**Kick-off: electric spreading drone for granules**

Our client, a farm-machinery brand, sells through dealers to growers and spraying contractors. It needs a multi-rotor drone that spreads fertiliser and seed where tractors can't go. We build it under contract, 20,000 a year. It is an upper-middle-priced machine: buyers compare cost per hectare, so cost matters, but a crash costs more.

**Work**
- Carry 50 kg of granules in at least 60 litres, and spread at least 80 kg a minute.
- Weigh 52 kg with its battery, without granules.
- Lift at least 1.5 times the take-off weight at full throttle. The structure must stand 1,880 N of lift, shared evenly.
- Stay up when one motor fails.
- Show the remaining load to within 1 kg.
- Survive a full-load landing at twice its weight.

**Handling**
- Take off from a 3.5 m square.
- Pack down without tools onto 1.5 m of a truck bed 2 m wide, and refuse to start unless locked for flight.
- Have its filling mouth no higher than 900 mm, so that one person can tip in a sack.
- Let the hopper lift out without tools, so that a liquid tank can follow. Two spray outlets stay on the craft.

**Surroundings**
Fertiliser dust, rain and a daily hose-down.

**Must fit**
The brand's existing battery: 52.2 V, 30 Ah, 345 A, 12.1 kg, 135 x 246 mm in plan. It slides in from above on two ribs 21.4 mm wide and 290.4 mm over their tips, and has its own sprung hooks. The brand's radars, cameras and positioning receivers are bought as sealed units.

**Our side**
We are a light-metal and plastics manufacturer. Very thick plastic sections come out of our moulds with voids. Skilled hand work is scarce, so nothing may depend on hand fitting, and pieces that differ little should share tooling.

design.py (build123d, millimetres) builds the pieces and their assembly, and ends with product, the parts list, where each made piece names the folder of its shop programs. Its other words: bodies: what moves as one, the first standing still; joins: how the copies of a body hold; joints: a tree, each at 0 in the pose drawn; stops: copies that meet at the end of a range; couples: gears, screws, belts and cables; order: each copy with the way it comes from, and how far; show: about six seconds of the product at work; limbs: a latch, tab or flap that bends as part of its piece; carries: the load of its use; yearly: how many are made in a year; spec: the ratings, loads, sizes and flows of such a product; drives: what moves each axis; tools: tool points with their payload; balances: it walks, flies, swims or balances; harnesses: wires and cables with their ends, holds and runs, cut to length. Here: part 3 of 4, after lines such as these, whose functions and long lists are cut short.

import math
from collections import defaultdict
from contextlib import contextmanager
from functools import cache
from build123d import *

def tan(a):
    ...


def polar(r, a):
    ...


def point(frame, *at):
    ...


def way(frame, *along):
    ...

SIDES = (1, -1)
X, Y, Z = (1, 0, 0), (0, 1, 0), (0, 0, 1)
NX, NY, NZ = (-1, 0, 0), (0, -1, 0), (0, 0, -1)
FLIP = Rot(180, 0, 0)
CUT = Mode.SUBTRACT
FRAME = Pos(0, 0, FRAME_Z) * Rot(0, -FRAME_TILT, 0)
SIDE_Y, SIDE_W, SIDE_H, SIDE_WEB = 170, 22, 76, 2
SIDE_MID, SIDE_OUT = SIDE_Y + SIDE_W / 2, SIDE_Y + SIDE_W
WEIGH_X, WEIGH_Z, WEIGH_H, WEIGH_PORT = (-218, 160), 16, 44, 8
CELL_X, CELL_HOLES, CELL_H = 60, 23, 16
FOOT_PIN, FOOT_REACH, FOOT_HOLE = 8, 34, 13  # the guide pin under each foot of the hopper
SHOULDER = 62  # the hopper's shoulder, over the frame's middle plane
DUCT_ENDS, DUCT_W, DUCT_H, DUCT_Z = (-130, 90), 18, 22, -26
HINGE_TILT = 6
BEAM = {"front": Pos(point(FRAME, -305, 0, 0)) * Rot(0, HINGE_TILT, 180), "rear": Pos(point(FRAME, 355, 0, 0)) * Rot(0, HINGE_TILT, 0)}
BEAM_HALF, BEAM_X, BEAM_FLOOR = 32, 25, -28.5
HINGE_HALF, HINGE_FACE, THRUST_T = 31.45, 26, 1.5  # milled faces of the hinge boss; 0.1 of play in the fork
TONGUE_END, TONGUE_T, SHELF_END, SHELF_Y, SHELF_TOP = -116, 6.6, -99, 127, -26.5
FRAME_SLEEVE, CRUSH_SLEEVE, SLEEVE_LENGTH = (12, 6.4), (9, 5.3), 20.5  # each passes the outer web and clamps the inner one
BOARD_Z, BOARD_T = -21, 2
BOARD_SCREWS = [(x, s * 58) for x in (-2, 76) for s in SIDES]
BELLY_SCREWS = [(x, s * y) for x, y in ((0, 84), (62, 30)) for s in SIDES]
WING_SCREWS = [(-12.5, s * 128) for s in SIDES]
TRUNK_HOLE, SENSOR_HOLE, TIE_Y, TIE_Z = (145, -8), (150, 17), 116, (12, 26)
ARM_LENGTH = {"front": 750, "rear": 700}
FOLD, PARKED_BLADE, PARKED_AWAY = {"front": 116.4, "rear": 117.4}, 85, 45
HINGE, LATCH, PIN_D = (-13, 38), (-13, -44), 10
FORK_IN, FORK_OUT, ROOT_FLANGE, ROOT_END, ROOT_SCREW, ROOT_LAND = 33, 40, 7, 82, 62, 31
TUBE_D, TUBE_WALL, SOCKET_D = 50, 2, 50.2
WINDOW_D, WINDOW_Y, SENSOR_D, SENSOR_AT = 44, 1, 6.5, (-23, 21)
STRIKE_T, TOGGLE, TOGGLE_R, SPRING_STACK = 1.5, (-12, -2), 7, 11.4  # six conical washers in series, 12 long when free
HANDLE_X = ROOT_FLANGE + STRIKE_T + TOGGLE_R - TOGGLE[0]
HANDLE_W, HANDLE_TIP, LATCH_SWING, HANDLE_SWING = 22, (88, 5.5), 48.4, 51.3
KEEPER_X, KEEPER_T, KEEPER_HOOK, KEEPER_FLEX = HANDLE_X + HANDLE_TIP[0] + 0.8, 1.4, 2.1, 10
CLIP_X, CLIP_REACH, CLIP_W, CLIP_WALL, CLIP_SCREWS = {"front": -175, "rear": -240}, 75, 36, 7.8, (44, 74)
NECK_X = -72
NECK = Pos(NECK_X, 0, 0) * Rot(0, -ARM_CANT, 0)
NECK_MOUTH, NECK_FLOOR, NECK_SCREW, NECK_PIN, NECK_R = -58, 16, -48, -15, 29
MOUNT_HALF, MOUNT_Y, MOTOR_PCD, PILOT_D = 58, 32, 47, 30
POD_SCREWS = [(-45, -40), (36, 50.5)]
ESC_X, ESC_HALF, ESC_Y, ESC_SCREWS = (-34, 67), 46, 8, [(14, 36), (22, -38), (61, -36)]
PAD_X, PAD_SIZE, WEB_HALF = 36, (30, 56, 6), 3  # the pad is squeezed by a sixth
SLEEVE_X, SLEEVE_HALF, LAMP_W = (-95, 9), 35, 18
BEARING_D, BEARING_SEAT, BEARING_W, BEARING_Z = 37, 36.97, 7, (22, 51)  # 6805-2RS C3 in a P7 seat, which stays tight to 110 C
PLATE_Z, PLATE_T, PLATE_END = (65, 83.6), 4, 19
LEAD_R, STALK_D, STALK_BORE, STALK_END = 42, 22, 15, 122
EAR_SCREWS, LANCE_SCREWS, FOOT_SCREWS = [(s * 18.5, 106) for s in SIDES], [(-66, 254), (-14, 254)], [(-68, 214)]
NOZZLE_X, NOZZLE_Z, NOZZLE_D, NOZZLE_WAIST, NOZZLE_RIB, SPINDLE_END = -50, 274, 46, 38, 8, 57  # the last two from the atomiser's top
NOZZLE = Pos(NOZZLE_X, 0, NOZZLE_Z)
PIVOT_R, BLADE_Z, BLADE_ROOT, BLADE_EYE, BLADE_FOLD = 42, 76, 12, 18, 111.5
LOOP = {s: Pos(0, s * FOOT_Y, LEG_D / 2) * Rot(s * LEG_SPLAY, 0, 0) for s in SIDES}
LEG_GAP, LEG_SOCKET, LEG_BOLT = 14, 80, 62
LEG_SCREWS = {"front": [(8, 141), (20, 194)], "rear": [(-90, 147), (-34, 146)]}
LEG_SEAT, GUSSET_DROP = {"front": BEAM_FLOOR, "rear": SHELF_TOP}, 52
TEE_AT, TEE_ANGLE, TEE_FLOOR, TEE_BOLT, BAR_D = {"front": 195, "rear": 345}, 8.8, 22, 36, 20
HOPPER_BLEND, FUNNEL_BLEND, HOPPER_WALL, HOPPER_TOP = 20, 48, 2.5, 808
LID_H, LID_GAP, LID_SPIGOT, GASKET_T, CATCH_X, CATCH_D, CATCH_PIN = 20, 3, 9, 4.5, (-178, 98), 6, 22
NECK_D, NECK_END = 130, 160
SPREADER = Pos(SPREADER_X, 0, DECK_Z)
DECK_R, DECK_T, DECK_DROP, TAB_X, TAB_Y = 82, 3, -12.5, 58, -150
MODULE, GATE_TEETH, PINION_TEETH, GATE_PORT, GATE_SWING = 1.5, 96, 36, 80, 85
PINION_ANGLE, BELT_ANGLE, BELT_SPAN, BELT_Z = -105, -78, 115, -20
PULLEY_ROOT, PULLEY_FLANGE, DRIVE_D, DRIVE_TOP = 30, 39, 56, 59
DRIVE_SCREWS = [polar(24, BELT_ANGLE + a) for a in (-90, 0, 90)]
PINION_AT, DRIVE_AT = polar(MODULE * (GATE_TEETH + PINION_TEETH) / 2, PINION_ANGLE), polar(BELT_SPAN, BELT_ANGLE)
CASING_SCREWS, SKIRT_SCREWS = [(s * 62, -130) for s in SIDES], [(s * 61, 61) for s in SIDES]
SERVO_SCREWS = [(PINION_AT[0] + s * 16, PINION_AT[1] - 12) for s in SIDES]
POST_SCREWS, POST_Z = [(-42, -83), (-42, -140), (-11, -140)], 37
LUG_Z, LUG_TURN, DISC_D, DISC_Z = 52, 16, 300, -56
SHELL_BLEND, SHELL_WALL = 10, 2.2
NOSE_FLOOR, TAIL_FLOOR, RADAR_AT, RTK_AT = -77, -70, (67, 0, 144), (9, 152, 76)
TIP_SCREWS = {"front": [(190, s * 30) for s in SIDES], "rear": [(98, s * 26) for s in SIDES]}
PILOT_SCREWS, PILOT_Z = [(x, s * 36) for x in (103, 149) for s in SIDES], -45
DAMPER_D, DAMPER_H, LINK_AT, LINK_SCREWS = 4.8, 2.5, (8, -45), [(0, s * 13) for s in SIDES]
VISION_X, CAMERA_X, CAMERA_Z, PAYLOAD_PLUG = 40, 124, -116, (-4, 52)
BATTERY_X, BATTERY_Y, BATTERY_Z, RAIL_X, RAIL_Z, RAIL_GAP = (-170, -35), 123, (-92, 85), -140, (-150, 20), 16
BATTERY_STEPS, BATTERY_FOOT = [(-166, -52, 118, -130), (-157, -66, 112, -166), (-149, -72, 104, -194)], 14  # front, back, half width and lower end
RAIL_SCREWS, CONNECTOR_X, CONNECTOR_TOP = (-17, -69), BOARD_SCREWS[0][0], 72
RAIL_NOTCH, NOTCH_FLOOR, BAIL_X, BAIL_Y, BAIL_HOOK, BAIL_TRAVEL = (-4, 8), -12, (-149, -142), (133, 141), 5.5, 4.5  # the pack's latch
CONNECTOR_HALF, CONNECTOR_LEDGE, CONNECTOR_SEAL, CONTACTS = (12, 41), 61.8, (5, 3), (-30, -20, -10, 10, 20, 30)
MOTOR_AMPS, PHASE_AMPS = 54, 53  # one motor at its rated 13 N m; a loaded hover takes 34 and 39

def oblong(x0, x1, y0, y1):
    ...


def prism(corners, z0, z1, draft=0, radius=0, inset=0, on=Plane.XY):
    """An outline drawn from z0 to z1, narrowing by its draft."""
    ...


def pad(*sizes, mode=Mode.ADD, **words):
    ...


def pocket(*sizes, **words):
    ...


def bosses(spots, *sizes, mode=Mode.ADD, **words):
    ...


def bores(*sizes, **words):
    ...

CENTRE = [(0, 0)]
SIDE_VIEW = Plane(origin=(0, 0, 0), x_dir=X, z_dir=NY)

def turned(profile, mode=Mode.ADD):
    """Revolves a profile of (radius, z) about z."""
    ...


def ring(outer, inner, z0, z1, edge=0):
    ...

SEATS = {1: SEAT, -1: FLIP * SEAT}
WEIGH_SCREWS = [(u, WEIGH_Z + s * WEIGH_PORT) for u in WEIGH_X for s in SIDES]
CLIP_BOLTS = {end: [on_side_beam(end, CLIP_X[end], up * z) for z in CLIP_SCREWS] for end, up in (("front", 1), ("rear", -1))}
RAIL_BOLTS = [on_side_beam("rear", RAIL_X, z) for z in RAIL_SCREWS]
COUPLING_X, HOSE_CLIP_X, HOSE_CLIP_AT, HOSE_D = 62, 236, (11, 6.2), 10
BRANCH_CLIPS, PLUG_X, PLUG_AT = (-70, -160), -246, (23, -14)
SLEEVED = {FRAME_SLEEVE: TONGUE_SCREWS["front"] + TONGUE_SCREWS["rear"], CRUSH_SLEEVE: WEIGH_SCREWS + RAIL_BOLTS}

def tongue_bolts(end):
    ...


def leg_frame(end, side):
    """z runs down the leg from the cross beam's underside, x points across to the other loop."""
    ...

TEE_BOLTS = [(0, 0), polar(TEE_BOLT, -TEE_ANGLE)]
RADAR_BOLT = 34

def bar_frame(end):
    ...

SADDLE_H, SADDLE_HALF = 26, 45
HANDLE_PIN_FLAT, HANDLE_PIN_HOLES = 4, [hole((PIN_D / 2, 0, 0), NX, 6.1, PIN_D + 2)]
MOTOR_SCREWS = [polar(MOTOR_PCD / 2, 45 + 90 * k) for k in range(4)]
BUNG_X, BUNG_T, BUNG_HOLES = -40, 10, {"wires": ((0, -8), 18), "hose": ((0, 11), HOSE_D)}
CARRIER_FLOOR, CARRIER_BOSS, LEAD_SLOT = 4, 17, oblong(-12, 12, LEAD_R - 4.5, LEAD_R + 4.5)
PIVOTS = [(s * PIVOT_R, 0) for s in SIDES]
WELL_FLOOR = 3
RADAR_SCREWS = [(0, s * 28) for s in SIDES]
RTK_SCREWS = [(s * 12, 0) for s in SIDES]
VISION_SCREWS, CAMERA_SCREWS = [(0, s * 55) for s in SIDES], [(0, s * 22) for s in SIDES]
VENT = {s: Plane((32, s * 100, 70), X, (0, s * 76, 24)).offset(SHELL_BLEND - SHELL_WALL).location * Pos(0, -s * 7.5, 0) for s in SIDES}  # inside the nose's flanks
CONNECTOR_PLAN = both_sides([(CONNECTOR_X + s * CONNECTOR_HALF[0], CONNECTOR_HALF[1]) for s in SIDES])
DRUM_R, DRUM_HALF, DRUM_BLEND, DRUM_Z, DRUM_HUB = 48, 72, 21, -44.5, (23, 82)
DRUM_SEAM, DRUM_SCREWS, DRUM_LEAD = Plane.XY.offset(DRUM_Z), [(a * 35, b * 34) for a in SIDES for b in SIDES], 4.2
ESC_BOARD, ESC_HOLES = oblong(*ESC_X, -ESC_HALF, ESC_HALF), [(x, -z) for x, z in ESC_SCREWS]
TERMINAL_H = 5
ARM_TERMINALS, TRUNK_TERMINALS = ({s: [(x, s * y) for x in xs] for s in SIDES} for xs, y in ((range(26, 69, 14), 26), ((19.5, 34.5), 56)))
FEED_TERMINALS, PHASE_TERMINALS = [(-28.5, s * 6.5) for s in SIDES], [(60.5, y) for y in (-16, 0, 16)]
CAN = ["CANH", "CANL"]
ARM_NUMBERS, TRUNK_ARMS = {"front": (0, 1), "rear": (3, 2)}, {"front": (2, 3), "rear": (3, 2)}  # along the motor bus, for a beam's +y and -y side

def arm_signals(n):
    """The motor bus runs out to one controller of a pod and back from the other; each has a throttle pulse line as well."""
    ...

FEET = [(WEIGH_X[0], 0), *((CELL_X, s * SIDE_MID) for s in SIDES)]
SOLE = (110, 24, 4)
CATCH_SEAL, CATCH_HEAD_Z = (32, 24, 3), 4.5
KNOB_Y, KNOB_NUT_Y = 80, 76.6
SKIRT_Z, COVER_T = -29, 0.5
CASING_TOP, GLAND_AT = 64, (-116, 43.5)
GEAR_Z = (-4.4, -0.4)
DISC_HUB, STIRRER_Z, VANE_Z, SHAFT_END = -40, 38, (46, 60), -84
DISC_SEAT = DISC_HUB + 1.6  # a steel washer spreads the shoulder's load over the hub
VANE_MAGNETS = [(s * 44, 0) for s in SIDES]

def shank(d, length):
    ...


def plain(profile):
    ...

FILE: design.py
def make_hopper_foot():
    collar = SHOULDER - SOLE[2] - SIDE_H / 2 - CELL_H
    tip = collar + FOOT_REACH
    return plain([*shank(6, 15), (9, 0), (9, collar), (FOOT_PIN / 2, collar), (FOOT_PIN / 2, tip - 5), (1.5, tip), (0, tip)])


def make_hose_coupling():
    with BuildPart() as coupling:
        pad(oblong(-46, 10, -9, 9), -4, 0, 0, 3)
        pad(oblong(-18, 10, -9, 9), -26, -4, 0, 3)
        bosses([(0, -16)], 22, 10, 24, on=Plane.YZ)
        pad(oblong(13, 21, -19, 19), -18, -14)  # wing nut
        bosses([(0, -16)], 14, -18, -23, on=Plane.YZ)  # forward branch
        bosses([(-6, 0)], 20, -26, -40)  # capped port for the liquid tank
        bores([(-40, 0), (-28, 0)], 4.5, -4, 0)
    return coupling.part


def make_hose_plug():
    """Shuts the forward branch, which feeds a front atomiser where one is fitted."""
    y, end = PLUG_AT
    with BuildPart() as blank:
        pad(oblong(-7, 7, -7, y + 7), 0, 4, 0, 5)
        bosses([(0, y)], 13, 0, end)
        bores(CENTRE, 4.5, 0, 4)
    return blank.part


def make_hose_clip():
    with BuildPart() as clip:
        pad(oblong(-5, 5, -5, HOSE_CLIP_AT[0]), 0, 2.4, 0, 1)
        bosses([HOSE_CLIP_AT], HOSE_D + 2.2, -5, 5, on=Plane.YZ)
        bores([HOSE_CLIP_AT], HOSE_D, -5, 5, on=Plane.YZ)
        bores(CENTRE, 4.5, 0, 2.4)
    return clip.part


def make_battery_connector():
    foot = BOARD_Z + BOARD_T
    with BuildPart() as connector:
        pad(CONNECTOR_PLAN, foot, CONNECTOR_TOP, 0, 3)
        pad(CONNECTOR_PLAN, CONNECTOR_LEDGE - 3, CONNECTOR_LEDGE, 0, 3, -CONNECTOR_SEAL[0])
        pad(oblong(CONNECTOR_X - 7, CONNECTOR_X + 7, -65, 65), foot, foot + 4, 0, 4)
        bores(BOARD_SCREWS[:2], 4.5, foot, foot + 4)
        for y in CONTACTS:
            pad(blade := oblong(CONNECTOR_X - 8, CONNECTOR_X + 8, y - 1, y + 1), CONNECTOR_TOP, CONNECTOR_TOP + 16)
            pad(blade, CONNECTOR_TOP + 16, CONNECTOR_TOP + 19, 14)
    return connector.part


def make_battery():
    (x0, x1), (z0, z1) = BATTERY_X, BATTERY_Z
    with BuildPart() as battery:
        pad(oblong(x0, x1, -BATTERY_Y, BATTERY_Y), z0, z1, 0, 12)
        chamfer(battery.edges().group_by(Axis.Z)[0] + battery.edges().group_by(Axis.Z)[-1], 5)
        top = z0
        for front, back, half, low in BATTERY_STEPS:  # the lower end narrows in ribbed steps
            pad(oblong(front, back, -half, half), top, low, 4, 12)
            add([prism(oblong(back - 6, back + 1, y - 4, y + 4), low, top - 6) for y in range(-80, 81, 16)], mode=CUT)  # cooling flutes
            add([prism(oblong(x - 3, x + 3, s * (half - 6), s * (half + 1)), low, top - 6) for x in range(-120, back - 14, 14) for s in SIDES], mode=CUT)
            top = low
        add([prism(oblong(x - 11, x + 11, s * (half - 44), s * (half - 10)), low, low - BATTERY_FOOT, 8, 6) for x in (front + 15, back - 18) for s in SIDES])  # feet
        pad(oblong(x1 - 30, 20, -55, 55), CONNECTOR_TOP + 0.5, 104, 5, 8)  # head, over the connector
        for y in CONTACTS:
            pocket(slot := oblong(CONNECTOR_X - 8.5, CONNECTOR_X + 8.5, y - 1.05, y + 1.05), CONNECTOR_TOP + 3, CONNECTOR_TOP + 21)
            pocket(slot, CONNECTOR_TOP + 3, CONNECTOR_TOP, -25)
        pad([(-90, z1 - 10), (90, z1 - 10), (72, 116), (-72, 116)], -116, -90, 0, 8, on=Plane.YZ)  # handle
        pocket([(-66, z1), (66, z1), (58, 104), (-58, 104)], -116, -90, 0, 4, on=Plane.YZ)
        pad(ribs := oblong(RAIL_X - 10.7, RAIL_X + 10.7, -145.2, 145.2), RAIL_Z[0] + 25, RAIL_Z[1])  # guide ribs
        pad(ribs, RAIL_Z[0] + 25, RAIL_Z[0], 15)
        pad(oblong(RAIL_X - 16, RAIL_X + 16, -152, 152), RAIL_Z[1], RAIL_Z[1] + 25, 0, 4)  # shoulders, which rest on the rails
        for s in SIDES:  # guides of the latch
            across = (s * (BAIL_Y[0] - 0.2), s * (BAIL_Y[1] + 0.2))
            pocket(oblong(BAIL_X[0], BAIL_X[1] + BAIL_TRAVEL, *across), RAIL_NOTCH[0], z1)
            pocket(oblong(x0, BAIL_X[0], *across), *RAIL_NOTCH)
    return battery.part


def make_battery_latch():
    """The pack's sprung bail: its two hooks click into the rails once the pack is fully down, and the hand on the handle draws them back."""
    (x0, x1), top, (low, high) = BAIL_X, BATTERY_Z[1], RAIL_NOTCH
    leg = [(x1, low + 0.5), (x1, top), (x0, top), (x0, high - 0.2), (x0 - BAIL_HOOK, high - 0.2), (x0 - BAIL_HOOK, high - 2), (x0, low + 0.5)]
    with BuildPart() as latch:
        for s in SIDES:
            pad(leg, s * BAIL_Y[0], s * BAIL_Y[1], on=SIDE_VIEW)
        pad(oblong(x0, x1, -BAIL_Y[1], BAIL_Y[1]), top, top + 7)
        pad([(-60, top + 1), (60, top + 1), (48, 112), (-48, 112)], x0, x1, 0, 3, on=Plane.YZ)  # trigger
    return latch.part


def make_front_radar():
    """Its foot is a wedge, so that the array stands upright on the leaning nose."""
    upright = Plane(Rot(0, HINGE_TILT, 0))
    with BuildPart() as radar:
        pad(oblong(-46, 46, -60, 60), 9, 104, 1, 30, on=upright)
        fillet(radar.faces().sort_by(Axis((0, 0, 0), upright.z_dir))[-1].edges(), 5)
        pad(oblong(-36, 36, -42, 42), -8, 9, 0, 16, on=upright)
        split(bisect_by=Plane.XY, keep=Keep.TOP)
        bores(RADAR_SCREWS, 4, 0, 10)
    return radar.part


def make_rear_radar():
    """One array looks aft and one at the ground"""
    with BuildPart() as radar:
        pad([(-15, -SHELL_WALL), (-26, -16), (-26, -74), (26, -74), (26, -16), (15, -SHELL_WALL)], -44, 44, 0, 2, on=SIDE_VIEW)
        bores([(0, s * RADAR_BOLT) for s in SIDES], 4, 0, -12)
    return radar.part


def make_vision_module():
    with BuildPart() as module:
        pad(oblong(-24, 14, -82, 82), 0, -26, 10, 10)
        bores(VISION_SCREWS, 4, 0, -10)
        for s in SIDES:
            bosses([(-5, s * 64)], 16, -26, -28)  # the pair that looks down
            bosses([(s * 66, -13)], 15, 5, 15, on=Plane.YZ)  # the pair that looks ahead
    return module.part


def make_camera_yoke():
    drop = CAMERA_Z - NOSE_FLOOR
    with BuildPart() as yoke:
        pad(oblong(-18, 18, -46, 46), 0, -8, 0, 5)
        for s in SIDES:
            pad([(-16, -4), (-12, drop - 14), (18, drop - 14), (16, -4)], s * 36.2, s * 46, 0, 8, on=SIDE_VIEW)
        bores([(4, drop)], 8.1, -43, 43, on=SIDE_VIEW)
        bores(CAMERA_SCREWS, 4, 0, -7.5)
    return yoke.part


def make_camera_head():
    with BuildPart() as head:
        pad(oblong(-19, 38, -19, 19), -36, 36, 0, 16, on=SIDE_VIEW)
        bosses(CENTRE, 8, -42.8, 42.8, on=SIDE_VIEW)
        bosses([(0, 0), (-23, 0), (23, 0)], 18, 30, 41, on=Plane.YZ)  # lens and two spotlights
    return head.part


def make_video_link():
    with BuildPart() as link:
        pad(oblong(-18, 18, -18, 18), 0, 18, 0, 3)
        add([prism(oblong(-19, 19, y - 1.2, y + 1.2), 12, 18) for y in range(-12, 13, 4)], mode=CUT)  # fins
        bores(LINK_SCREWS, 3, 0, 8)
    return link.part


def make_damper():
    r, top = DAMPER_D / 2, 1.6 + DAMPER_H
    return plain([(1.5, -DAMPER_H), (3.8, -DAMPER_H), (3.8, 0), (r, 0), (r, 1.6), (3.8, 1.6), (3.8, top), (1.5, top)])


def make_rtk_antenna():
    with BuildPart() as antenna:
        turned([(0, 0), (24, 0), (24, 4), (21, 9), (19.5, 30), (17, 33), (0, 33)])
        bores(RTK_SCREWS, 3, 0, 8)
    return antenna.part


def make_gate_servo():
    with BuildPart() as servo:
        pad(oblong(-11, 11, -33, 11), DECK_T, 33, 0, 2)
        pad(oblong(-20, 20, -17, -7), 12, 14.5, 0, 2)
        bores([(s * 16, -12) for s in SIDES], 3.3, 12, 14.5)
        bores(CENTRE, 12.1, DECK_T, 15)
    return servo.part


def make_servo_output():
    with BuildPart() as output:
        turned(ring(12, 0, -0.2, 15))
        pad(oblong(-4, 4, -4, 4), -2.6, -0.2)
        bores(CENTRE, 3, -2.6, 6)
    return output.part


def make_disc_motor():
    with BuildPart() as motor:
        turned([(0, 0.5), (7, 0.5), (7, DECK_T), (DRIVE_D / 2, DECK_T), (DRIVE_D / 2, DRIVE_TOP - 2), (DRIVE_D / 2 - 2, DRIVE_TOP), (0, DRIVE_TOP)])
        bores(DRIVE_SCREWS, 4, DECK_T, 11)
        bores(CENTRE, 10.1, 0, 20)
    return motor.part


def make_disc_motor_shaft():
    with BuildPart() as shaft:
        turned(ring(10, 0, -26, 20, 0.5))
        pocket(oblong(4, 6, -5, 5), -26, -10)
    return shaft.part


def make_pulley():
    """5MGT, 22 teeth, drawn at the roots."""
    root, flange = PULLEY_ROOT / 2, PULLEY_FLANGE / 2
    with BuildPart() as pulley:
        turned([(5, -26), (flange, -26), (flange, -25), (root, -25), (root, -15), (flange, -15), (flange, -14), (6.3, -14), (6.3, -12), (5, -12)])
        bores([(0, BELT_Z)], 4, 0, root + 1, on=Plane.YZ)
    return pulley.part


def make_belt():
    with BuildPart() as belt:
        with BuildSketch(Plane.XY.offset(BELT_Z - 4.5)):
            with Locations((BELT_SPAN / 2, 0)):
                SlotCenterToCenter(BELT_SPAN, PULLEY_ROOT + 7.4)
                SlotCenterToCenter(BELT_SPAN, PULLEY_ROOT, mode=CUT)
        extrude(amount=9)
    return belt.part


def make_r_pin():
    with BuildPart() as pin:
        with BuildLine() as path:
            FilletPolyline((14, 0), (-20, 0), (-20, 9), (-10, 9), (-6, 3.6), (0, 5.6), (6, 3.6), (13, 7), radius=2.5)
        with BuildSketch(Plane.YZ.offset(14)):
            Circle(1)
        sweep(path=path.wire())
    return pin.part


CATCH_DROP = -LID_GAP - HOPPER_WALL


def make_lid_catch():
    with BuildPart() as catch:
        turned([(0, CATCH_DROP - 6), (2, CATCH_DROP - 6), (CATCH_D / 2, CATCH_DROP - 4), (CATCH_D / 2, CATCH_HEAD_Z), (16, CATCH_HEAD_Z), (15, 8), (0, 8)])
        pad(oblong(-14, 14, -2.5, 2.5), 7, 20, 3, 2)
        bosses([(0, CATCH_DROP - 1.5)], 3, -CATCH_PIN / 2, CATCH_PIN / 2, on=Plane.YZ)
    return catch.part


def make_lock_knob():
    with BuildPart() as knob:
        turned([*shank(6, 20), (6, 0), (6, 8), (15, 10), (15, 18), (13, 20), (0, 20)])
        bores([polar(18, 60 * k) for k in range(6)], 11, 7, 21)
    return knob.part


# ---------------------------------------------------------------- where each copy lies, in the order of assembly
PLACES, BODIES, ORDER = defaultdict(list), defaultdict(list, frame=[]), [[]]
JOINS, JOINTS, STOPS, DRIVES, COUPLES, LIMBS = [], [], [], [], [], []


def place(piece, at, body="frame"):
    PLACES[piece].append(at)
    BODIES[body].append(name := f"{piece}-{len(PLACES[piece])}")
    return name


def step(names, come=None, travel=60, **words):
    ORDER[-1].append({"put": names, **({"from": come, "travel": travel} if come else {}), **words})


def put(piece, at, come=None, travel=60, body="frame", join=None, **words):
    """One copy, which comes from the direction given in its own frame."""
    step([name := place(piece, at, body)], come and way(at, *come), travel, **words)
    if join:
        JOINS.append([name, *join])
    return name


def fasten(piece, frame, spots, head, body="frame", travel=None):
    """Screws, nuts or washers at spots of a frame, with their heads toward head."""
    names = [place(piece, frame * Plane(at, z_dir=head).location, body) for at in spots]
    step(names, way(frame, *head), travel or (float(piece.rpartition("x")[2]) + 2 if "crew" in piece else 12))
    return names


def level(spots, z):
    return [(x, y, z) for x, y in spots]


@contextmanager
def group(name, come=None, travel=60, **words):
    ORDER.append([])
    yield
    steps = ORDER.pop()
    ORDER[-1].append({"group": name, "steps": steps})
    step(["@" + name], come, travel, **words)


def hinge(name, on, frame, at=(0, 0, 0), axis=Z, **words):
    JOINTS.append({"name": name, "type": "hinge", "on": on, "moves": name, "at": point(frame, *at), "axis": way(frame, *axis), **words})


def slide(name, on, frame, at, axis, **words):
    hinge(name, on, frame, at, axis, type="slide", **words)


def bearing(size, at, come, inner_body, outer_body):
    rings = [place(f"Inner ring {size}", at, inner_body), place(f"Outer ring {size}", at, outer_body)]
    step(rings, way(at, *come), 50)
    return rings


CROSS, CLIPS, CELLS, LOOPS, UNITS = {}, {}, [], {}, {}

def build_frame():
    sides = {1: put("Right side beam", FRAME * Pos(0, SIDE_MID, 0))}
    for u in WEIGH_X:
        put("Weighing beam", FRAME * Pos(u, 0, WEIGH_Z) * Rot(0, 0, 90), NX, 30)
    for end, beam in BEAM.items():
        CROSS[end] = put(f"{end.title()} cross beam", beam, way(beam.inverse(), *NY), 120)
        for piece, (y, z), lean in (("Grommet", TRUNK_HOLE, 0.1), ("Small grommet", SENSOR_HOLE, 0.4)):
            fasten(piece, beam, [(lean - BEAM_X, s * y, z) for s in SIDES], NX)
    sides[-1] = put("Left side beam", FRAME * Pos(0, -SIDE_MID, 0), NY, 90)
    for s, side in sides.items():
        UNITS[s, "beam"], out, inward = side, (0, s, 0), (0, -s, 0)
        web, heads = s * (SIDE_Y + SIDE_WEB), s * (SIDE_Y + SIDE_WEB + SLEEVE_LENGTH)
        for sleeve, spots in zip(("Frame sleeve", "Crush sleeve"), SLEEVED.values()):
            fasten(sleeve, FRAME, [(u, web, w) for u, w in spots], out, travel=25)
        fasten("Screw M6x40", FRAME, [(u, heads, w) for u, w in SLEEVED[FRAME_SLEEVE]], out)
        for end, beam in BEAM.items():
            hand = s if end == "rear" else -s
            for x, z in tongue_bolts(end):
                fasten("Flange nut", beam, [(x, hand * (SIDE_Y - TONGUE_T + (z + BEAM_HALF - 5) * tan(0.6)), z)], (0, -hand, 0))
        fasten("Screw M5x35", FRAME, [(u, heads, w) for u, w in WEIGH_SCREWS], out)
        fasten("Rail spacer", FRAME, [(u, s * SIDE_Y, w) for u, w in RAIL_BOLTS], inward)
        put("Battery rail", BEAM["rear"] * Pos(RAIL_X, s * (SIDE_Y - RAIL_GAP), 0) * Rot(0, 0, 90 - 90 * s), NY, 20)
        fasten("Screw M5x45", FRAME, [(u, heads, w) for u, w in RAIL_BOLTS], out)
        put("Cable duct", FRAME * Pos(0, s * (SIDE_Y - DUCT_W / 2), DUCT_Z), inward, 20, join=(side, "glue"))
        for end, up in (("front", 1), ("rear", -1)):
            x, _, z = point(BEAM[end], CLIP_X[end], 0, 0)
            toward = Vector(way(BEAM[end], 0, 0, up))
            CLIPS[end, s] = put("Arm clip", Plane((x, s * SIDE_OUT, z), out, Vector(out).cross(toward)).location, X, 20)
            fasten("Screw M4x35", FRAME, [(u, s * (SIDE_OUT + 5.5), w) for u, w in CLIP_BOLTS[end]], out)
            fasten("Nut M4", FRAME, [(u, s * SIDE_Y, w) for u, w in CLIP_BOLTS[end]], inward)
        UNITS[s, "coupling"] = put("Hose coupling", at := FRAME * Pos(COUPLING_X, s * SIDE_MID, -SIDE_H / 2), NZ, 20)
        fasten("Screw M4x8", at, [(-40, 0, -4), (-28, 0, -4)], NZ)
        UNITS[s, "hose clip"] = put("Hose clip", at := FRAME * Pos(HOSE_CLIP_X, s * SIDE_MID, SIDE_H / 2) * Rot(0, 0, 90 - 90 * s), Z, 20)
        fasten("Screw M4x8", at, [(0, 0, 2.4)], Z)
        for u in BRANCH_CLIPS:
            UNITS[s, u] = put("Hose clip", at := FRAME * Pos(u, s * SIDE_MID, -SIDE_H / 2) * Rot(0, 180, 90 - 90 * s), Z, 20)
            fasten("Screw M4x8", at, [(0, 0, 2.4)], Z)
        UNITS[s, "plug"] = put("Hose plug", at := FRAME * Pos(PLUG_X, s * SIDE_MID, SIDE_H / 2) * Rot(0, 0, 90 - 90 * s), Z, 30)
        fasten("Screw M4x8", at, [(0, 0, 4)], Z)
    for k, foot in enumerate(FEET):
        CELLS.append(put("Load cell", at := FRAME * Pos(*foot, SIDE_H / 2) * Rot(0, 0, 90 * (k == 0)), Z, 20))
        fasten("Screw M4x10", at, [(s * CELL_HOLES, 0, 5) for s in SIDES], Z)


REAR_RADAR = Pos(bar_frame("rear").position) * Pos(0, 0, -SADDLE_H)


def build_loop(side):
    LOOPS[side] = put("Landing loop", LOOP[side])
    for end in BEAM:
        leg = leg_frame(end, side)
        put("Crossbar tee", leg * Pos(0, 0, TEE_AT[end]), NZ, TEE_AT[end] + 30)
        put(f"{end.title()} {'right' if side > 0 else 'left'} socket", leg, NZ, 90)
        fasten("Screw M5x45", leg, [(0, 17.7, LEG_BOLT)], Y)
        fasten("Nut M5", leg, [(0, -17.7, LEG_BOLT)], NY)


def build_landing_gear():
    with group("landing gear", NZ, 100):
        build_loop(1)
        for end in BEAM:
            put(f"{end.title()} crossbar", bar_frame(end), NY, 50)
        with group("left loop", NY, 60):
            build_loop(-1)
        for tee in PLACES["Crossbar tee"]:
            for (x, z), y, screw in zip(TEE_BOLTS, (18, 14), ("Screw M4x45", "Screw M4x35")):
                fasten(screw, tee, [(x, y, z)], Y)
                fasten("Nut M4", tee, [(x, -y, z)], NY)
        put("Radar saddle", REAR_RADAR * Pos(0, 0, SADDLE_H) * Rot(0, 0, 90), NZ, 20)
        put("Radar case", REAR_RADAR, NZ, 20)
        put("Rear radar", REAR_RADAR, NZ, 50)
        fasten("Radar sleeve", REAR_RADAR, [(0, s * RADAR_BOLT, 0) for s in SIDES], Z, travel=40)
        fasten("Screw M4x45", REAR_RADAR, [(0, s * RADAR_BOLT, SADDLE_H + BAR_D / 2) for s in SIDES], Z)
    for end, beam in BEAM.items():
        fasten("Screw M5x10" if end == "front" else "Screw M5x12", beam, [(x, s * y, LEG_SEAT[end]) for x, y in LEG_SCREWS[end] for s in SIDES], Z)


# Each arm: its end, its side of the craft, and where the blades of its upper and lower rotor point
ARMS = {"front right": ("front", 1, 68, -28), "front left": ("front", -1, -12, -18), "rear left": ("rear", -1, 48, -38), "rear right": ("rear", 1, -26, 62)}


def arm_frames(arm):
    end, side, *_ = ARMS[arm]
    seat = BEAM[end] * SEATS[side if end == "rear" else -side]
    along, up = Vector(way(seat, *X)), Vector(Z if end == "front" else NZ)  # the drooping rear arms carry their mounts upside down
    neck = Plane(point(seat, ARM_LENGTH[end] + NECK_X, 0, 0), along, up - along * up.dot(along)).location
    return seat, neck, neck * NECK.inverse()


def rotor_name(arm, base):
    return f"{arm} {'upper' if way(base, *Z)[2] > 0 else 'lower'} rotor"


def rotor_frame(arm, base):
    return Plane(base.position, (*polar(1, ARMS[arm][2 if way(base, *Z)[2] > 0 else 3]), 0), Z if way(base, *Z)[2] > 0 else NZ).location


def turns_ccw(arm, base):
    return (arm in ("front right", "rear left")) == (way(base, *Z)[2] > 0)


def spin(arm, base):
    return 1 if turns_ccw(arm, base) == (way(base, *Z)[2] > 0) else -1


def build_motor(arm, base):
    rotor, spun = rotor_name(arm, base), rotor_frame(arm, base)
    with group(rotor + " stator", way(base, *Z), 30):
        carrier = put("Stator carrier", base, body=arm)
        put("Motor axle", base, NZ, 70, arm, (carrier, "press"))
        if "upper" in rotor:
            put("Pod seal", base, NZ, 20, arm, (carrier, "glue"))
        stator = UNITS[rotor, "stator"] = put("Stator", base, Z, 60, arm, (carrier, "glue"))
    fasten("Screw M5x10", base, level(MOTOR_SCREWS, CARRIER_FLOOR), Z, arm)
    with group(rotor + " bell", way(base, *Z), 70):
        bell = UNITS[rotor, "bell"] = put("Motor bell", spun, body=rotor)
        upper = bearing(6805, spun * Pos(0, 0, BEARING_Z[1]), NZ, arm, rotor)
        put("Outer spacer", spun * Pos(0, 0, BEARING_Z[0] + BEARING_W), NZ, 50, rotor)
        put("Inner spacer", spun * Pos(0, 0, BEARING_Z[0] + BEARING_W), NZ, 50, arm)
        lower = bearing(6805, spun * Pos(0, 0, BEARING_Z[0]), NZ, arm, rotor)
        JOINS.extend([outer, bell, "press"] for _, outer in (upper, lower))
        put("Circlip", spun * Pos(0, 0, BEARING_Z[0] - 1.5), NZ, 20, rotor)
        magnets = put("Magnet ring", spun, NZ, 60, rotor, (bell, "glue"))
    UNITS[rotor, "end"] = put("Axle cap" if "upper" in rotor else "Stalk", base, Z, 50, arm)
    hinge(rotor, arm, spun, axis=(0, 0, spin(arm, base)))
    DRIVES.append({"joint": rotor, "by": [stator, magnets], "rated": 13, "peak": 17, "speed": 12000})  # hover takes 9.6 N m; 4 kW gives 2,000 rpm and 190 kg of lift in all


def build_propeller(arm, base):
    rotor, spun = rotor_name(arm, base), rotor_frame(arm, base)
    put("Clamp plate", spun * Pos(0, 0, PLATE_Z[0]), Z, 120, rotor)
    fasten("Blade bush", spun, level(PIVOTS, PLATE_Z[0] + PLATE_T), Z, rotor)
    fasten("Blade washer", spun, level(PIVOTS, PLATE_Z[0] + PLATE_T), Z, rotor, 20)
    blades, hand = [], "CCW" if turns_ccw(arm, base) else "CW"
    for k, s in enumerate(SIDES):
        at = Plane(point(spun, s * PIVOT_R, 0, BLADE_Z), way(spun, s, 0, 0), Z).location
        with group(name := f"{rotor} blade {k + 1}", way(spun, *Z), 30):
            spar = put(f"Blade spar {hand}", at, body=name)
            blades.append(put(f"Blade {hand}", at, Z, 30, name, (spar, "overmould")))
    washers = fasten("Blade washer", spun, level(PIVOTS, BLADE_Z + BLADE_ROOT / 2), Z, rotor)
    fasten("Blade spring", spun, level(PIVOTS, BLADE_Z + BLADE_ROOT / 2 + 1), Z, rotor)
    put("Clamp plate", spun * Pos(0, 0, PLATE_Z[1]), Z, 100, rotor)
    fasten("Button screw M8x35", spun, level(PIVOTS, PLATE_Z[1] + PLATE_T), Z, rotor)
    for k, (blade, washer, pivot) in enumerate(zip(blades, washers, PIVOTS)):
        hinge(name := f"{rotor} blade {k + 1}", rotor, spun, (*pivot, BLADE_Z), range=[-BLADE_FOLD, BLADE_FOLD], holds_by=[washer, blade])
        STOPS.extend({"joint": name, "at": s * BLADE_FOLD, "between": [blade, UNITS[rotor, "bell"]]} for s in SIDES)


def close_lance(arm, base, cover, screws):
    put(cover, base, Y, 40, arm)
    fasten("Tapping screw 2.9x9.5", base, [(x, WELL_FLOOR, z) for x, z in EAR_SCREWS + screws], Y, arm, 30)


def build_nozzle(arm, base):
    name, nozzle = arm + " atomiser", base * NOZZLE
    UNITS[arm, "nozzle"] = put("Nozzle housing", base, NY, 40, arm)
    with group(name, way(base, *Y), 60):  # hose and leads are connected before it is laid in
        step(unit := [place("Atomiser", nozzle, arm), place("Atomiser spindle", nozzle, name)])
        put("Atomiser disc", nozzle * Pos(0, 0, SPINDLE_END - 2), Z, 20, name)
        fasten("Screw M3x8", nozzle, [(0, 0, SPINDLE_END + 3)], Z, name)
    close_lance(arm, base, "Nozzle cover", LANCE_SCREWS)
    UNITS[arm, "atomiser"] = unit[0]
    hinge(name, arm, nozzle, (0, 0, SPINDLE_END - 11))
    DRIVES.append({"joint": name, "by": unit, "rated": 0.05, "peak": 0.1, "speed": 60000})


def motor_seats(pod):
    return [pod * turn * Pos(0, 0, MOUNT_HALF) for turn in (Location(), FLIP)]


def controller_frame(base):
    return base * Pos(0, ESC_Y, -MOUNT_HALF) * Rot(-90, 0, 0)


def parked(arm):
    """Both propellers folded back along the arm, and turned away from the hopper."""
    seat, _, pod = arm_frames(arm)
    pose = {}
    for base in motor_seats(pod):
        rotor, seen = rotor_name(arm, base), rotor_frame(arm, base).inverse() * seat
        x, y, _ = way(seen, *polar(1, 90 + PARKED_AWAY), 0)
        back = math.copysign(PARKED_BLADE, x * way(seen, *Z)[2])
        pose |= {rotor: spin(arm, base) * round(math.degrees(math.atan(y / x))), rotor + " blade 1": back, rotor + " blade 2": -back}
    return pose | {arm + " handle": 45, arm + " latch": LATCH_SWING}


def ready_to_fold(arm):
    """The front arm folds first; the rear arm's nozzle then passes where it stood. One side is folded before the other, so that the craft stands."""
    end, side = arm.split()
    return parked("front " + side) | parked("rear " + side) | ({"front " + side: FOLD["front"]} if end == "rear" else {})


def build_arm(arm):
    (end, side, *_), (seat, neck, pod) = ARMS[arm], arm_frames(arm)
    up = 1 if way(seat, *Z)[2] > 0 else -1
    UNITS[arm, "sensor"] = fasten("Hinge sensor", seat, [(-0.4, SENSOR_AT[0], up * SENSOR_AT[1])], X, travel=30)[0]
    JOINS.append([UNITS[arm, "sensor"], CROSS[end], "glue"])
    with group(arm, way(seat, *X), 60):
        root = UNITS[arm, "root"] = put("Arm root", seat, body=arm)
        strike = put("Strike plate", seat * Plane.YZ.offset(ROOT_FLANGE).location, Z, 80, arm, (root, "glue"))
        tube = UNITS[arm, "tube"] = put(f"{end.title()} arm tube", seat, X, 90, arm, (root, "glue"))
        fasten("Button screw M5x8", seat, [(ROOT_SCREW, 0, ROOT_LAND)], Z, arm)
        fasten("Button screw M5x8", seat, [(ROOT_SCREW, 0, -ROOT_LAND)], NZ, arm)
        keeper = put("Handle keeper", seat, X, ARM_LENGTH[end] - 150, arm, (tube, "glue"))
        UNITS[arm, "bung"] = put("Tube bung", neck * Plane.YZ.offset(BUNG_X).location, Z, 70, arm, (tube, "glue"))
        UNITS[arm, "lamp"] = put("Arm lamp", neck, X, 150, arm, (tube, "glue"))
        UNITS[arm, "mount"] = put("Motor mount", pod, way(NECK, *X), 90, arm, (tube, "glue"))
        put("Clocking pin", neck * Plane((NECK_PIN, NECK_R, 0), z_dir=NY).location, NZ, 12, arm, (UNITS[arm, "mount"], "press"))
        for base in motor_seats(pod):
            put("Thermal pad", controller_frame(base) * Pos(PAD_X, 0, WEB_HALF - ESC_Y), Z, 40, arm, (UNITS[arm, "mount"], "glue"))
            UNITS[rotor_name(arm, base), "board"] = put("Speed controller", controller_frame(base), Z, 40, arm)
            fasten("Screw M3x8", controller_frame(base), level(ESC_HOLES, BOARD_T), Z, arm)
        for base in motor_seats(pod):
            build_motor(arm, base)
    step([place("Thrust washer", seat * Pos(*HINGE, z), arm) for z in (FORK_IN - THRUST_T, -FORK_IN)], way(seat, *Y), 40)
    UNITS[arm, "pin"] = put("Hinge pin", seat * Plane((*HINGE, up * FORK_OUT), z_dir=(0, 0, -up)).location, NZ, 90, arm)
    fasten("Washer M6", seat, [(*HINGE, -up * FORK_OUT)], (0, 0, -up), arm)
    fasten("Button screw M6x12", seat, [(*HINGE, -up * (FORK_OUT + 1.6))], (0, 0, -up), arm)

    latch, lever = arm + " latch", arm + " handle"
    put("Latch pin", seat * Plane((*LATCH, up * BEAM_HALF), X, (0, 0, -up)).location, NZ, 55, latch)
    with group(lever, way(seat, *NY), 30):
        handle = put("Latch handle", seat * Pos(HANDLE_X, LATCH[1]), body=lever)
        put("Handle pin", seat * Pos(HANDLE_X, LATCH[1]), Z, 30, latch)
    put("Spring stack", seat * Plane((HANDLE_X + HANDLE_PIN_FLAT, LATCH[1], 0), Y, X).location, NX, 25, latch)
    screw = fasten("Screw M6x60", seat, [(HANDLE_X + HANDLE_PIN_FLAT + SPRING_STACK, LATCH[1], 0)], X, latch)[0]
    root_line = -TUBE_D / 2 - 2.2
    LIMBS.append({"name": arm + " keeper", "of": keeper, "box": [[KEEPER_X - 4, -55, -8], [KEEPER_X + 4, root_line, 8]], "at": point(seat, KEEPER_X + KEEPER_T / 2, root_line, 0), "axis": way(seat, *Z), "range": [0, KEEPER_FLEX]})
    hinge(lever, latch, seat, (HANDLE_X, LATCH[1], 0), NZ, range=[0, HANDLE_SWING], after={arm + " keeper": KEEPER_FLEX}, holds_by=[handle, keeper])
    hinge(latch, "frame", seat, (*LATCH, 0), NZ, range=[0, LATCH_SWING], after={lever: 45}, holds_by="hand")
    hinge(arm, "frame", seat, (*HINGE, 0), range=[0, FOLD[end]], after=ready_to_fold(arm), holds_by=[handle, strike])  # folded, its clip holds it instead
    STOPS.extend({"joint": joint, "at": at, "between": pair} for joint, at, pair in (
        (arm, 0, [root, CROSS[end]]), (arm, FOLD[end], [tube, CLIPS[end, side]]), (latch, 0, [screw, root]), (latch, LATCH_SWING, [screw, CROSS[end]]),
        (lever, 0, [handle, tube]), (lever, HANDLE_SWING, [handle, root])))


def close_pod(arm):
    _, neck, pod = arm_frames(arm)
    for turn in (Location(), FLIP):
        put("Ribbed sleeve", neck * turn, Y, 50, arm)
        fasten("Button screw M4x12", neck * turn, [(NECK_SCREW, SLEEVE_HALF, 0)], Y, arm)
    for base in motor_seats(pod):
        build_propeller(arm, base)
        if "upper" in (rotor := rotor_name(arm, base)):
            put("Hub cap", base * Pos(0, 0, PLATE_Z[1] + PLATE_T), Z, 20, rotor, (UNITS[rotor, "bell"], "press"))
        elif "front" in arm:
            put("Pod foot", base, NY, 40, arm)
            close_lance(arm, base, "Pod foot cover", FOOT_SCREWS)
        else:
            build_nozzle(arm, base)
    covers = []
    for base in motor_seats(pod):
        covers.append(put("Pod cover", half := base * Pos(0, 0, -MOUNT_HALF), Y, 80, arm))
        fasten("Screw M3x8", half, [(x, MOUNT_Y + 2, z) for x, z in POD_SCREWS], Y, arm)
    JOINS.append([*covers, "glue"])  # peelable silicone in the seam and the cuff; the pod drains round the lower motor


VISION, CAMERA = (BEAM["front"] * Pos(x, 0, NOSE_FLOOR) for x in (VISION_X, CAMERA_X))
LINK = BEAM["front"] * Pos(*LINK_AT, NOSE_FLOOR + SHELL_WALL)


def build_bays():
    nose, tail = BEAM.values()
    put("Hub board", nose * Pos(0, 0, BOARD_Z), Z, 70)
    fasten("Screw M4x8", nose, level(BOARD_SCREWS, BOARD_Z + BOARD_T), Z)
    with group("power board", way(tail, *Z), 70):
        board = put("Power board", tail * Pos(0, 0, BOARD_Z))
        connector = put("Battery connector", tail, Z, 20, join=(board, "solder"))
        put("Connector seal", tail * Pos(0, 0, CONNECTOR_LEDGE), Z, 40, join=(connector, "glue"))
    fasten("Screw M4x16", tail, level(BOARD_SCREWS[:2], BOARD_Z + BOARD_T + 4), Z)
    fasten("Screw M4x8", tail, level(BOARD_SCREWS[2:], BOARD_Z + BOARD_T), Z)
    with group("nose belly", way(nose, *NZ), 90):
        put("Nose belly", nose)
        put("Vision module", VISION, NZ, 20)
        fasten("Screw M4x8", VISION, level(VISION_SCREWS, SHELL_WALL), Z)
        head = nose * Pos(CAMERA_X + 4, 0, CAMERA_Z)
        step(gimbal := [place("Camera yoke", CAMERA), place("Camera head", head, "camera")], way(nose, *NZ), 20)
        fasten("Screw M4x8", CAMERA, level(CAMERA_SCREWS, SHELL_WALL), Z)
        fasten("Payload socket", nose, [(*PAYLOAD_PLUG, NOSE_FLOOR)], NZ, travel=25)
        fasten("Socket nut", nose, [(*PAYLOAD_PLUG, NOSE_FLOOR + SHELL_WALL)], Z)
        put("Video link", LINK, Z, 120)
        fasten("Screw M3x8", LINK, level(LINK_SCREWS, -SHELL_WALL), NZ)
        with group("flight controller", way(nose, *Z), 90):
            put("Flight controller", nose * Pos(0, 0, PILOT_Z))
            fasten("Damper", nose, level(PILOT_SCREWS, PILOT_Z), Z)
        fasten("Tapping screw 2.9x13", nose, level(PILOT_SCREWS, PILOT_Z + 1.6 + DAMPER_H), Z)
    hinge("camera", "frame", head, axis=Y, range=[0, 90])
    DRIVES.append({"joint": "camera", "by": gimbal, "rated": 0.2, "peak": 0.4, "speed": 90})
    fasten("Screw M4x8", nose, level(BELLY_SCREWS, -BEAM_HALF - 2.5), NZ, travel=55)


def close_bays():
    nose, tail = BEAM.values()
    with group("nose cover", way(nose, *Z), 90):
        cover = put("Nose cover", nose)
        for vent in VENT.values():
            put("Vent membrane", nose * vent * FLIP, Z, 20, join=(cover, "glue"))
        put("Front radar", at := nose * Pos(RADAR_AT), Z, 20)
        fasten("Screw M4x8", at, level(RADAR_SCREWS, -SHELL_WALL), NZ, travel=125)
    put("Tail belly", tail, (0.5, 0, -1), 70)  # up along the legs, once the arms hang
    fasten("Screw M4x8", tail, level(BELLY_SCREWS, -BEAM_HALF - 2.5), NZ, travel=55)
    put("Radome", REAR_RADAR, NZ, 40)  # shuts on the radar's lead
    fasten("Tapping screw 2.9x9.5", REAR_RADAR, level(DRUM_SCREWS, DRUM_Z - WELL_FLOOR), NZ, travel=45)
    with group("tail cover", way(tail, *Z), 90):
        put("Tail cover", tail)
        for s in SIDES:
            put("RTK antenna", at := tail * Pos(RTK_AT[0], s * RTK_AT[1], RTK_AT[2]), Z, 20)
            fasten("Screw M3x8", at, level(RTK_SCREWS, -SHELL_WALL), NZ)
    for end, beam in BEAM.items():
        fasten("Screw M4x8", beam, level(WING_SCREWS, BEAM_HALF + 2.5), Z)
        fasten("Tapping screw 3.5x13", beam, level(TIP_SCREWS[end], BEAM_HALF - 2.5), NZ, travel=110)


def build_spreader():
    servo, motor = SPREADER * Pos(*PINION_AT), SPREADER * Pos(*DRIVE_AT)
    body = put("Spreader body", SPREADER)
    put("Nut M6", SPREADER * Plane((0, KNOB_NUT_Y, LUG_Z), Z, NY).location, X, 25)
    bearings = [bearing(6800, SPREADER * Pos(0, 0, z), come, "disc", "frame") for z, come in ((18, Z), (-12, NZ))]
    put("Lip seal", SPREADER * Pos(0, 0, 23), Z, 20, join=(body, "press"))
    with group("disc shaft", Z, 130):
        shaft = put("Disc shaft", SPREADER, body="disc")
        put("Stirrer", SPREADER * Plane((-40, 0, STIRRER_Z), z_dir=X).location, Z, 60, "disc", (shaft, "press"))
    JOINS.extend([each, seat, "press"] for rings in bearings for each, seat in zip(rings, (shaft, body)))
    with group("vane", Z, 40):
        vane = put("Sensing vane", SPREADER, body="vane")
        for spot in VANE_MAGNETS:
            put("Magnet", SPREADER * Pos(*spot, VANE_Z[0]), NZ, 10, "vane", (vane, "glue"))
    put("E-clip", SPREADER * Pos(0, 0, 60.35), NX, 15, "disc")
    step(drive := [place("Disc motor", motor), place("Disc motor shaft", motor, "disc motor")], Z, 60)
    fasten("Screw M4x10", motor, level(DRIVE_SCREWS, 0), NZ)
    step(gear := [place("Gate servo", servo), place("Servo output", servo, "gate pinion")], Z, 50)
    fasten("Tapping screw 2.9x9.5", SPREADER, level(SERVO_SCREWS, 14.5), Z)
    gate = put("Gate", SPREADER, NZ, 100, "gate")
    put("Gate flange", SPREADER, NZ, 90)
    fasten("Set screw M4x6", SPREADER, [(0, 18.4, -8.2)], Y)
    pinion = put("Gate pinion", servo, NZ, 30, "gate pinion")
    fasten("Screw M3x8", servo, [(0, 0, GEAR_Z[0])], NZ, "gate pinion")
    put("Belt cover", SPREADER * Pos(0, 0, DECK_DROP - COVER_T), NZ, 90)
    pulleys = []
    for at, name in ((SPREADER, "disc"), (motor, "disc motor")):
        pulleys.append(put("Pulley", at, NZ, 80, name))
        fasten("Set screw M4x10", at, [(14, 0, BELT_Z)], X, name)
    belt = put("Belt", SPREADER * Rot(0, 0, BELT_ANGLE), in_place="wound")  # the endless belt goes on together with its pulleys
    put("Spreader skirt", SPREADER * Pos(0, 0, -COVER_T), NZ, 90)
    fasten("Tapping screw 2.9x9.5", SPREADER, level(CASING_SCREWS + SKIRT_SCREWS, DECK_DROP - COVER_T - 2.5), NZ)
    fasten("Washer M8", SPREADER, [(0, 0, DISC_SEAT)], NZ, "disc", 50)
    put("Drive pin", SPREADER * Plane((-8, 0, DISC_HUB - 3), z_dir=X).location, Z, 20, "disc", (shaft, "press"))
    put("Spreading disc", SPREADER, NZ, 60, "disc")
    fasten("Washer M8", SPREADER, [(0, 0, DISC_Z)], NZ, "disc", 35)
    fasten("Thumb nut", SPREADER, [(0, 0, DISC_Z - 1.6)], NZ, "disc", 35)
    put("R-pin", SPREADER * Pos(0, 0, SHAFT_END + 5), NX, 25, "disc", (shaft, "clamp"))
    put("Spreader board", SPREADER * Pos(0, 0, POST_Z), Z, 40)
    fasten("Tapping screw 2.9x9.5", SPREADER, level(POST_SCREWS, POST_Z + 1.6), Z)
    with group("drive casing", Z, 70):
        put("Drive casing", SPREADER)
        wall = SPREADER * Plane((0.3 - TAB_X + (GLAND_AT[1] - DECK_T) * tan(1), *GLAND_AT), z_dir=(-1, 0, tan(1))).location
        put("Cable gland", wall, Z, 20)
        put("Gland nut", wall * Pos(0, 0, -2.2) * FLIP, Z, 15)
    fasten("Tapping screw 2.9x9.5", SPREADER, level(CASING_SCREWS, DECK_T + 2.5), Z)

    hinge("disc", "frame", SPREADER, axis=NZ)  # its drag tightens the thumb nut
    hinge("disc motor", "frame", motor, (0, 0, 10), NZ)
    hinge("vane", "disc", SPREADER, (0, 0, sum(VANE_Z) / 2))
    hinge("gate", "frame", SPREADER, (0, 0, -2), range=[0, GATE_SWING])
    hinge("gate pinion", "frame", servo, (0, 0, 8))
    COUPLES.append({"follows": "disc motor", "drive": "disc", "between": pulleys[::-1], "belt": belt})
    COUPLES.append({"follows": "gate pinion", "drive": "gate", "ratio": -GATE_TEETH / PINION_TEETH, "between": [pinion, gate]})
    DRIVES.append({"joint": "disc", "by": drive, "rated": 2.5, "peak": 4, "speed": 7800})  # 100 kg a minute at 400 rpm takes 1.9 N m with the stirrer, for the 30 s that a hopper lasts
    DRIVES.append({"joint": "gate", "by": gear, "rated": 3, "peak": 6, "speed": 100})


LID = Pos(0, 0, HOPPER_TOP + LID_GAP)


def build_hopper():
    with group("hopper", way(FRAME, *Z), 700):
        hopper = put("Hopper", Location())
        for k, foot in enumerate(FEET):
            put("Sole plate", FRAME * Pos(*foot, SHOULDER - SOLE[2]) * Rot(0, 0, 90 * (k == 0)), NZ, 20)
        feet = fasten("Hopper foot", FRAME, level(FEET, SHOULDER - SOLE[2]), NZ, travel=20)
        for spot in FEET:  # their nuts go in through the mouth
            at = FRAME * Pos(*spot, SHOULDER + HOPPER_WALL)
            put("Nut M6", at, path=[tuple(Vector(way(at, *Z)) * 15), (-40 - at.position.X, -at.position.Y, 0), (0, 0, 300)])
        for s in SIDES:  # the bayonet's two lugs
            fasten("Screw M5x10", SPREADER, [(s * NECK_D / 2, 0, LUG_Z)], (s, 0, 0))
            fasten("Nut M5", SPREADER, [(s * (NECK_D / 2 - HOPPER_WALL - 0.17), 0, LUG_Z)], (-s, 0, 0))
        with group("spreader", NZ, 50, turn={"at": point(SPREADER, 0, 0, 0), "axis": Z, "angle": -LUG_TURN}):
            build_spreader()
        fasten("Lock knob", SPREADER, [(0, KNOB_Y - 0.42, LUG_Z)], Y, travel=25)
    JOINS.extend([foot, cell, "rests"] for foot, cell in zip(feet, CELLS))
    with group("lid", Z, 30):
        lid = put("Hopper lid", LID, body="lid")
        put("Lid gasket", LID * Pos(0, 0, -GASKET_T), NZ, 20, "lid", (lid, "glue"))
        for x in CATCH_X:
            put("Catch seal", LID * Pos(x, 0, 2.5), Z, 20, "lid", (lid, "glue"))
    for k, x in enumerate(CATCH_X):
        catch = put("Lid catch", at := LID * Pos(x, 0, 0), Z, 35, name := f"lid catch {k + 1}", turn={"at": point(at, 0, 0, 0), "axis": Z, "angle": 90})
        hinge(name, "lid", at, holds_by=[catch, hopper])
    JOINTS.append({"name": "lid", "type": "slide", "on": "frame", "moves": "lid", "at": point(LID, 0, 0, 0), "axis": Z, "range": [0, 12], "comes_out": True, "holds_by": "hand",
                   "after": {"lid catch 1": 90, "lid catch 2": 90}})


def build_battery():
    bay = BEAM["rear"]
    step([pack := place("Battery", bay, "battery"), latch := place("Battery latch", bay, "battery latch")], way(bay, *Z), 300)  # the rails' ends push the latch back by its lead-in
    slide("battery", "frame", bay, (RAIL_X, 0, 0), Z, range=[0, 280], comes_out=True, after={"battery latch": BAIL_TRAVEL}, holds_by=[latch, "Battery rail-1"])
    slide("battery latch", "battery", bay, (sum(BAIL_X) / 2, 0, RAIL_Z[1] + 12), X, range=[0, BAIL_TRAVEL], holds_by=[latch, pack])
    STOPS.extend({"joint": "battery latch", "at": at, "between": [latch, pack]} for at in (0, BAIL_TRAVEL))


build_frame()
build_landing_gear()
build_bays()
for each in ARMS:
    build_arm(each)
for each in ARMS:
    close_pod(each)
close_bays()
build_hopper()
build_battery()

# Rails
#   VBAT   52.2 V (58.8 full), 270 A in a loaded hover: battery (its own fuse and power switch, which cut every drive), blade connector, power board, two trunks, hub board
#   VARM   a 70 A fuse for each motor on its beam's board; trunks, arm feeds and phases end in ring lugs, so an arm or a controller comes off with a key
#   VLOAD  7 A fuse on the hub board: payload socket, spreader cable, spreader board.  VPILOT  1 A fuse: the flight controller's own converter
#   +12V   current-limited 1 A converters: one for each radar, one for the camera, and one for each board and its small loads, which have resettable fuses.  +3V3 is made on each board
# Loads and their cables
#   8 rotor motors, 34 A each in hover (77 A for seconds): own speed controller, by the phase leads and the arm harness; sensorless, current-limited, no brake
#   2 atomisers, 1 A, and 4 lamps, 0.2 A: an output of the nearest speed controller
#   disc motor, 4.3 A, and gate servo, 1 A: spreader board, which also carries the Hall sensor of the vane
#   4 hinge sensors and 3 load cells: the board of the nearest cross beam.  RTK antennas and rear radar: power board
#   front radar, vision module, camera, video link and aerial: flight controller
# Signals
#   motor bus: one screened CAN line of 10 m from the flight controller through all eight controllers, ended on the power board; the throttle lines stand in for it. Both carry the remote's motor stop
#   accessory bus: a second CAN, at 500 kbit/s, for battery, sensors and payload
# The boards are varnished, and plugs and lugs are packed with dielectric grease. Peelable silicone fills the seams of both bays
HARNESSES = []
BOARD = {"front": "Hub board-1", "rear": "Power board-1"}
PILOT = "Flight controller-1"
HOSE = [{"kind": "white PU hose 10x7", "d": HOSE_D, "from": "a", "to": "b"}]
COLOURS = {"GND": "black", "CANH": "yellow", "CANL": "green", "U": "red", "V": "yellow", "W": "black"}


def via(frame, *spots, side=1):
    return [point(frame, x, side * y, z) for x, y, z in spots]


def plug(board, ref, **words):
    return {"board": board, "ref": ref, "keyed": "housing colour and label", **words}


def lugs(board, spots, out, screw=4):
    """Ring terminals to JIS C 2805 on a board's screw terminals: R8-4 takes up to 10.5 mm2, and R14-5 up to 16.8."""
    piece, _, copy = board.rpartition("-")
    tops = PLACES[piece][int(copy) - 1] * Pos(0, 0, BOARD_T + TERMINAL_H)
    middle = [*(sum(each) / len(spots) for each in zip(*spots)), -TERMINAL_H / 2]  # of the terminal block
    return outlet(board, tops, middle, out, f"ring M{screw}", Z, pins={str(k + 1): point(tops, *at) for k, at in enumerate(spots)}, mm2={4: 10.5, 5: 16.8}[screw])


def outlet(on, frame, at, out, by="lead", row=None, **words):
    return {"on": on, "by": by, "at": point(frame, *at), "out": way(frame, *out), **({"row": way(frame, *row)} if row else {}), **words}


def hold(frame, at, along, **words):
    return {"at": point(frame, *at), "along": way(frame, *along), **words}


def colour(net):
    return COLOURS.get(net, "red" if net[0] in "+V" else "white")


def wires(nets, size, amps, start="a", end="b", first=1):
    """Pin to like pin; the first two carry the current."""
    return [[net, f"{start}.{first + k}", f"{end}.{k + 1}", f"{size} {colour(net)}", amps if k < 2 else 0.05] for k, net in enumerate(nets)]


def cable(kind, d, nets, amps):
    return [{"kind": kind, "d": d, "from": "a", "to": "b", "cores": [[net, str(k + 1), str(k + 1), colour(net), amps if k < 2 else 0.05] for k, net in enumerate(nets)]}]


def pairs(nets, start, end, first=(1, 1), d=3.5):
    """A screened cable with a twisted pair for each two nets."""
    cores = [[net, str(first[0] + k), str(first[1] + k), shade, 0.05] for k, (net, shade) in enumerate(zip(nets, ("yellow", "green", "white", "brown", "pink", "grey")))]
    return {"kind": f"{len(nets) // 2}x2x0.08 screened cable", "d": d, "from": start, "to": end, "cores": cores}


def harness(name, after, a, b, run, cover=None, **words):
    HARNESSES.append({"name": name, "after": after, "ends": {"a": a, "b": b}, "runs": [{"via": ["a", *run, "b"], **({"cover": cover} if cover else {})}], **words})


def coax(name, a, b, run):
    harness(name, "@flight controller", a, b, run, cables=[{"kind": "coax", "d": 1.13, "from": "a", "to": "b"}])


def coil(end, seat, radius, start, hand):
    """The slack for folding lies in the arm tube as an open helix."""
    return [point(seat, 60 + (ARM_LENGTH[end] - 260) * k / 12, *polar(radius, hand * (start + 90 * k))) for k in range(13)]

def wire_arm(arm):
    (end, side, *_), (seat, neck, pod) = ARMS[arm], arm_frames(arm)
    beam, s = BEAM[end], side if end == "rear" else -side
    port, bases = int(s < 0), motor_seats(pod)
    boards = [UNITS[rotor_name(arm, base), "board"] for base in bases]
    bung = {name: hold(neck, (BUNG_X + BUNG_T / 2, *at), X, by=UNITS[arm, "bung"]) for name, (at, _) in BUNG_HOLES.items()}
    hung = {"after": UNITS[arm, "pin"]}  # the arm is wired on the bench, and joined to its beam's board once it hangs
    loom = {"name": f"{arm} arm", "after": boards[1], "wires": [], "cables": [pairs(CAN, "bus1", "bus2", (5, 5), 2.7)],
            "ends": {"supply": lugs(BOARD[end], ARM_TERMINALS[s], (0, s, 0)) | hung, "bus": plug(BOARD[end], f"J{6 + port}", **hung)},
            "holds": {"bay": hold(beam, (34, s * 82, 17), (-0.8, s, 0.2)), "tie": hold(beam, (12, s * TIE_Y, sum(TIE_Z) / 2), (0, s, 0), tie=CROSS[end], **hung),
                      "braid": hold(beam, (11, s * 134, 19), (-0.15, s, 0)), "pod": bung["wires"]},
            "runs": [["supply", 63, "bay"], ["bus", 105, *via(beam, (76, 24, 14), (60, 52, 16), side=s), "bay"],
                     ["bay", 41, "tie", 18.3, "braid"],
                     {"via": ["braid", ARM_LENGTH[end] + 56, *via(beam, (8, 168, 6), side=s), *via(seat, (-20, 2, -7 * s), (15, 11, -2 * s)),
                              *coil(end, seat, 14, 90, s), "pod"], "cover": "braid"}]}
    HARNESSES.append(loom)
    for k, (base, board) in enumerate(zip(bases, boards)):
        half, rotor = base * Pos(0, 0, -MOUNT_HALF), rotor_name(arm, base)
        loom["ends"] |= {f"supply{k + 1}": lugs(board, FEED_TERMINALS, NX), f"bus{k + 1}": plug(board, "J3")}
        loom["runs"] += [["pod", 70, *via(half, (-55, 15, 0)), f"supply{k + 1}"], ["pod", 106 + 7 * k, *via(half, (-50, 5, -10), (-28, 11, -30)), f"bus{k + 1}"]]
        loom["wires"] += wires([f"VARM{2 * port + k + 1}>VBAT", "GND"], "AWG8 silicone", MOTOR_AMPS, "supply", f"supply{k + 1}", 2 * k + 1)
        signals = zip(arm_signals(ARM_NUMBERS[end][port])[4 * k:], [*CAN, "THROTTLE"])
        loom["cables"].append(pairs([*map(">".join, signals), "GND"], "bus", f"bus{k + 1}", (4 * k + 1, 1)))
        harness(rotor + " phases", UNITS[rotor, "end"], outlet(UNITS[rotor, "stator"], base, (0, LEAD_R, 0), NZ, row=X, pitch=6.5), lugs(board, PHASE_TERMINALS, NX),
                [102, *via(half, (2, 42, 30), (14, 37, 8), (32, 23, 0))], wires=[[net, f"a.{n + 1}", f"b.{n + 1}", f"AWG8 silicone {colour(net)}", PHASE_AMPS] for n, net in enumerate("UVW")])
        if k == 0:
            harness(arm + " lamp", UNITS[rotor, "end"], outlet(UNITS[arm, "lamp"], neck, (SLEEVE_X[0], 24, 24), X), plug(board, "J4"),
                    [165, *via(half, (-55, 24, 25), (-36, 14, 32))], "twisted", wires=wires(["+12V", "LAMP"], "AWG26", 0.2))
        if end == "rear" and "lower" in rotor:
            unit, nozzle = UNITS[arm, "atomiser"], UNITS[arm, "nozzle"]
            harness(arm + " atomiser", nozzle, outlet(unit, base * NOZZLE, (0, 8.5, 0), NZ), plug(board, "J5", fitted_in_place=True),
                    [370, *via(base, (-27, 7, 205), (0, 5.5, 130), (0, 5.5, 100), (0, 7, 0)), *via(half, (0, 13, 48), (6, 22, 41), (18, 31, 41))], "twisted",
                    wires=[[net, f"a.{n + 1}", f"b.{pin}", f"AWG26 {colour(net)}", 1] for n, (pin, net) in enumerate(((1, "VNOZZLE"), (3, "GND"), (4, "SPRAY")))])
            clip = hold(FRAME, (HOSE_CLIP_X, side * (SIDE_MID + HOSE_CLIP_AT[0]), SIDE_H / 2 + HOSE_CLIP_AT[1]), X, by=UNITS[side, "hose clip"])
            harness(arm + " hose", nozzle, outlet(UNITS[side, "coupling"], FRAME, (COUPLING_X + 24, side * SIDE_MID, -SIDE_H / 2 - 16), X, "fitting"), outlet(unit, base * NOZZLE, (0, -3, 0), NZ, "fitting"),
                    [206, *via(FRAME, (136, 194, -48), (168, 203, -8), (194, 199, 33), side=side), "clip",
                     848, *via(beam, (-97, 185, 18), (-52, 180, 37), (-24, 178, 40), (0, 182, 29), side=s), *via(seat, (-5, 0, s * 4)), *coil(end, seat, 16, -90, s), "pod",
                     424, *via(half, (-50, 0, 15), (-19, 0, 28), (-3, 0, 52)), *via(base, (0, -2, 60), (0, -2, 130), (-27, -3, 205))],
                    holds={"clip": clip, "pod": bung["hose"]}, cables=HOSE)
    harness(arm + " hinge sensor", UNITS[arm, "sensor"], outlet(UNITS[arm, "sensor"], seat, (-16.4, SENSOR_AT[0], s * SENSOR_AT[1]), NX), plug(BOARD[end], f"J{8 + port}", fitted_in_place=True),
            [165, *via(beam, (27, 168, 21), (17, 148, 26), (17, 110, 30), (52, 90, 18), side=s)], "twisted", wires=wires(["+12V_HINGES", "GND", f"HINGE{port + 1}"], "AWG26", 0.05))
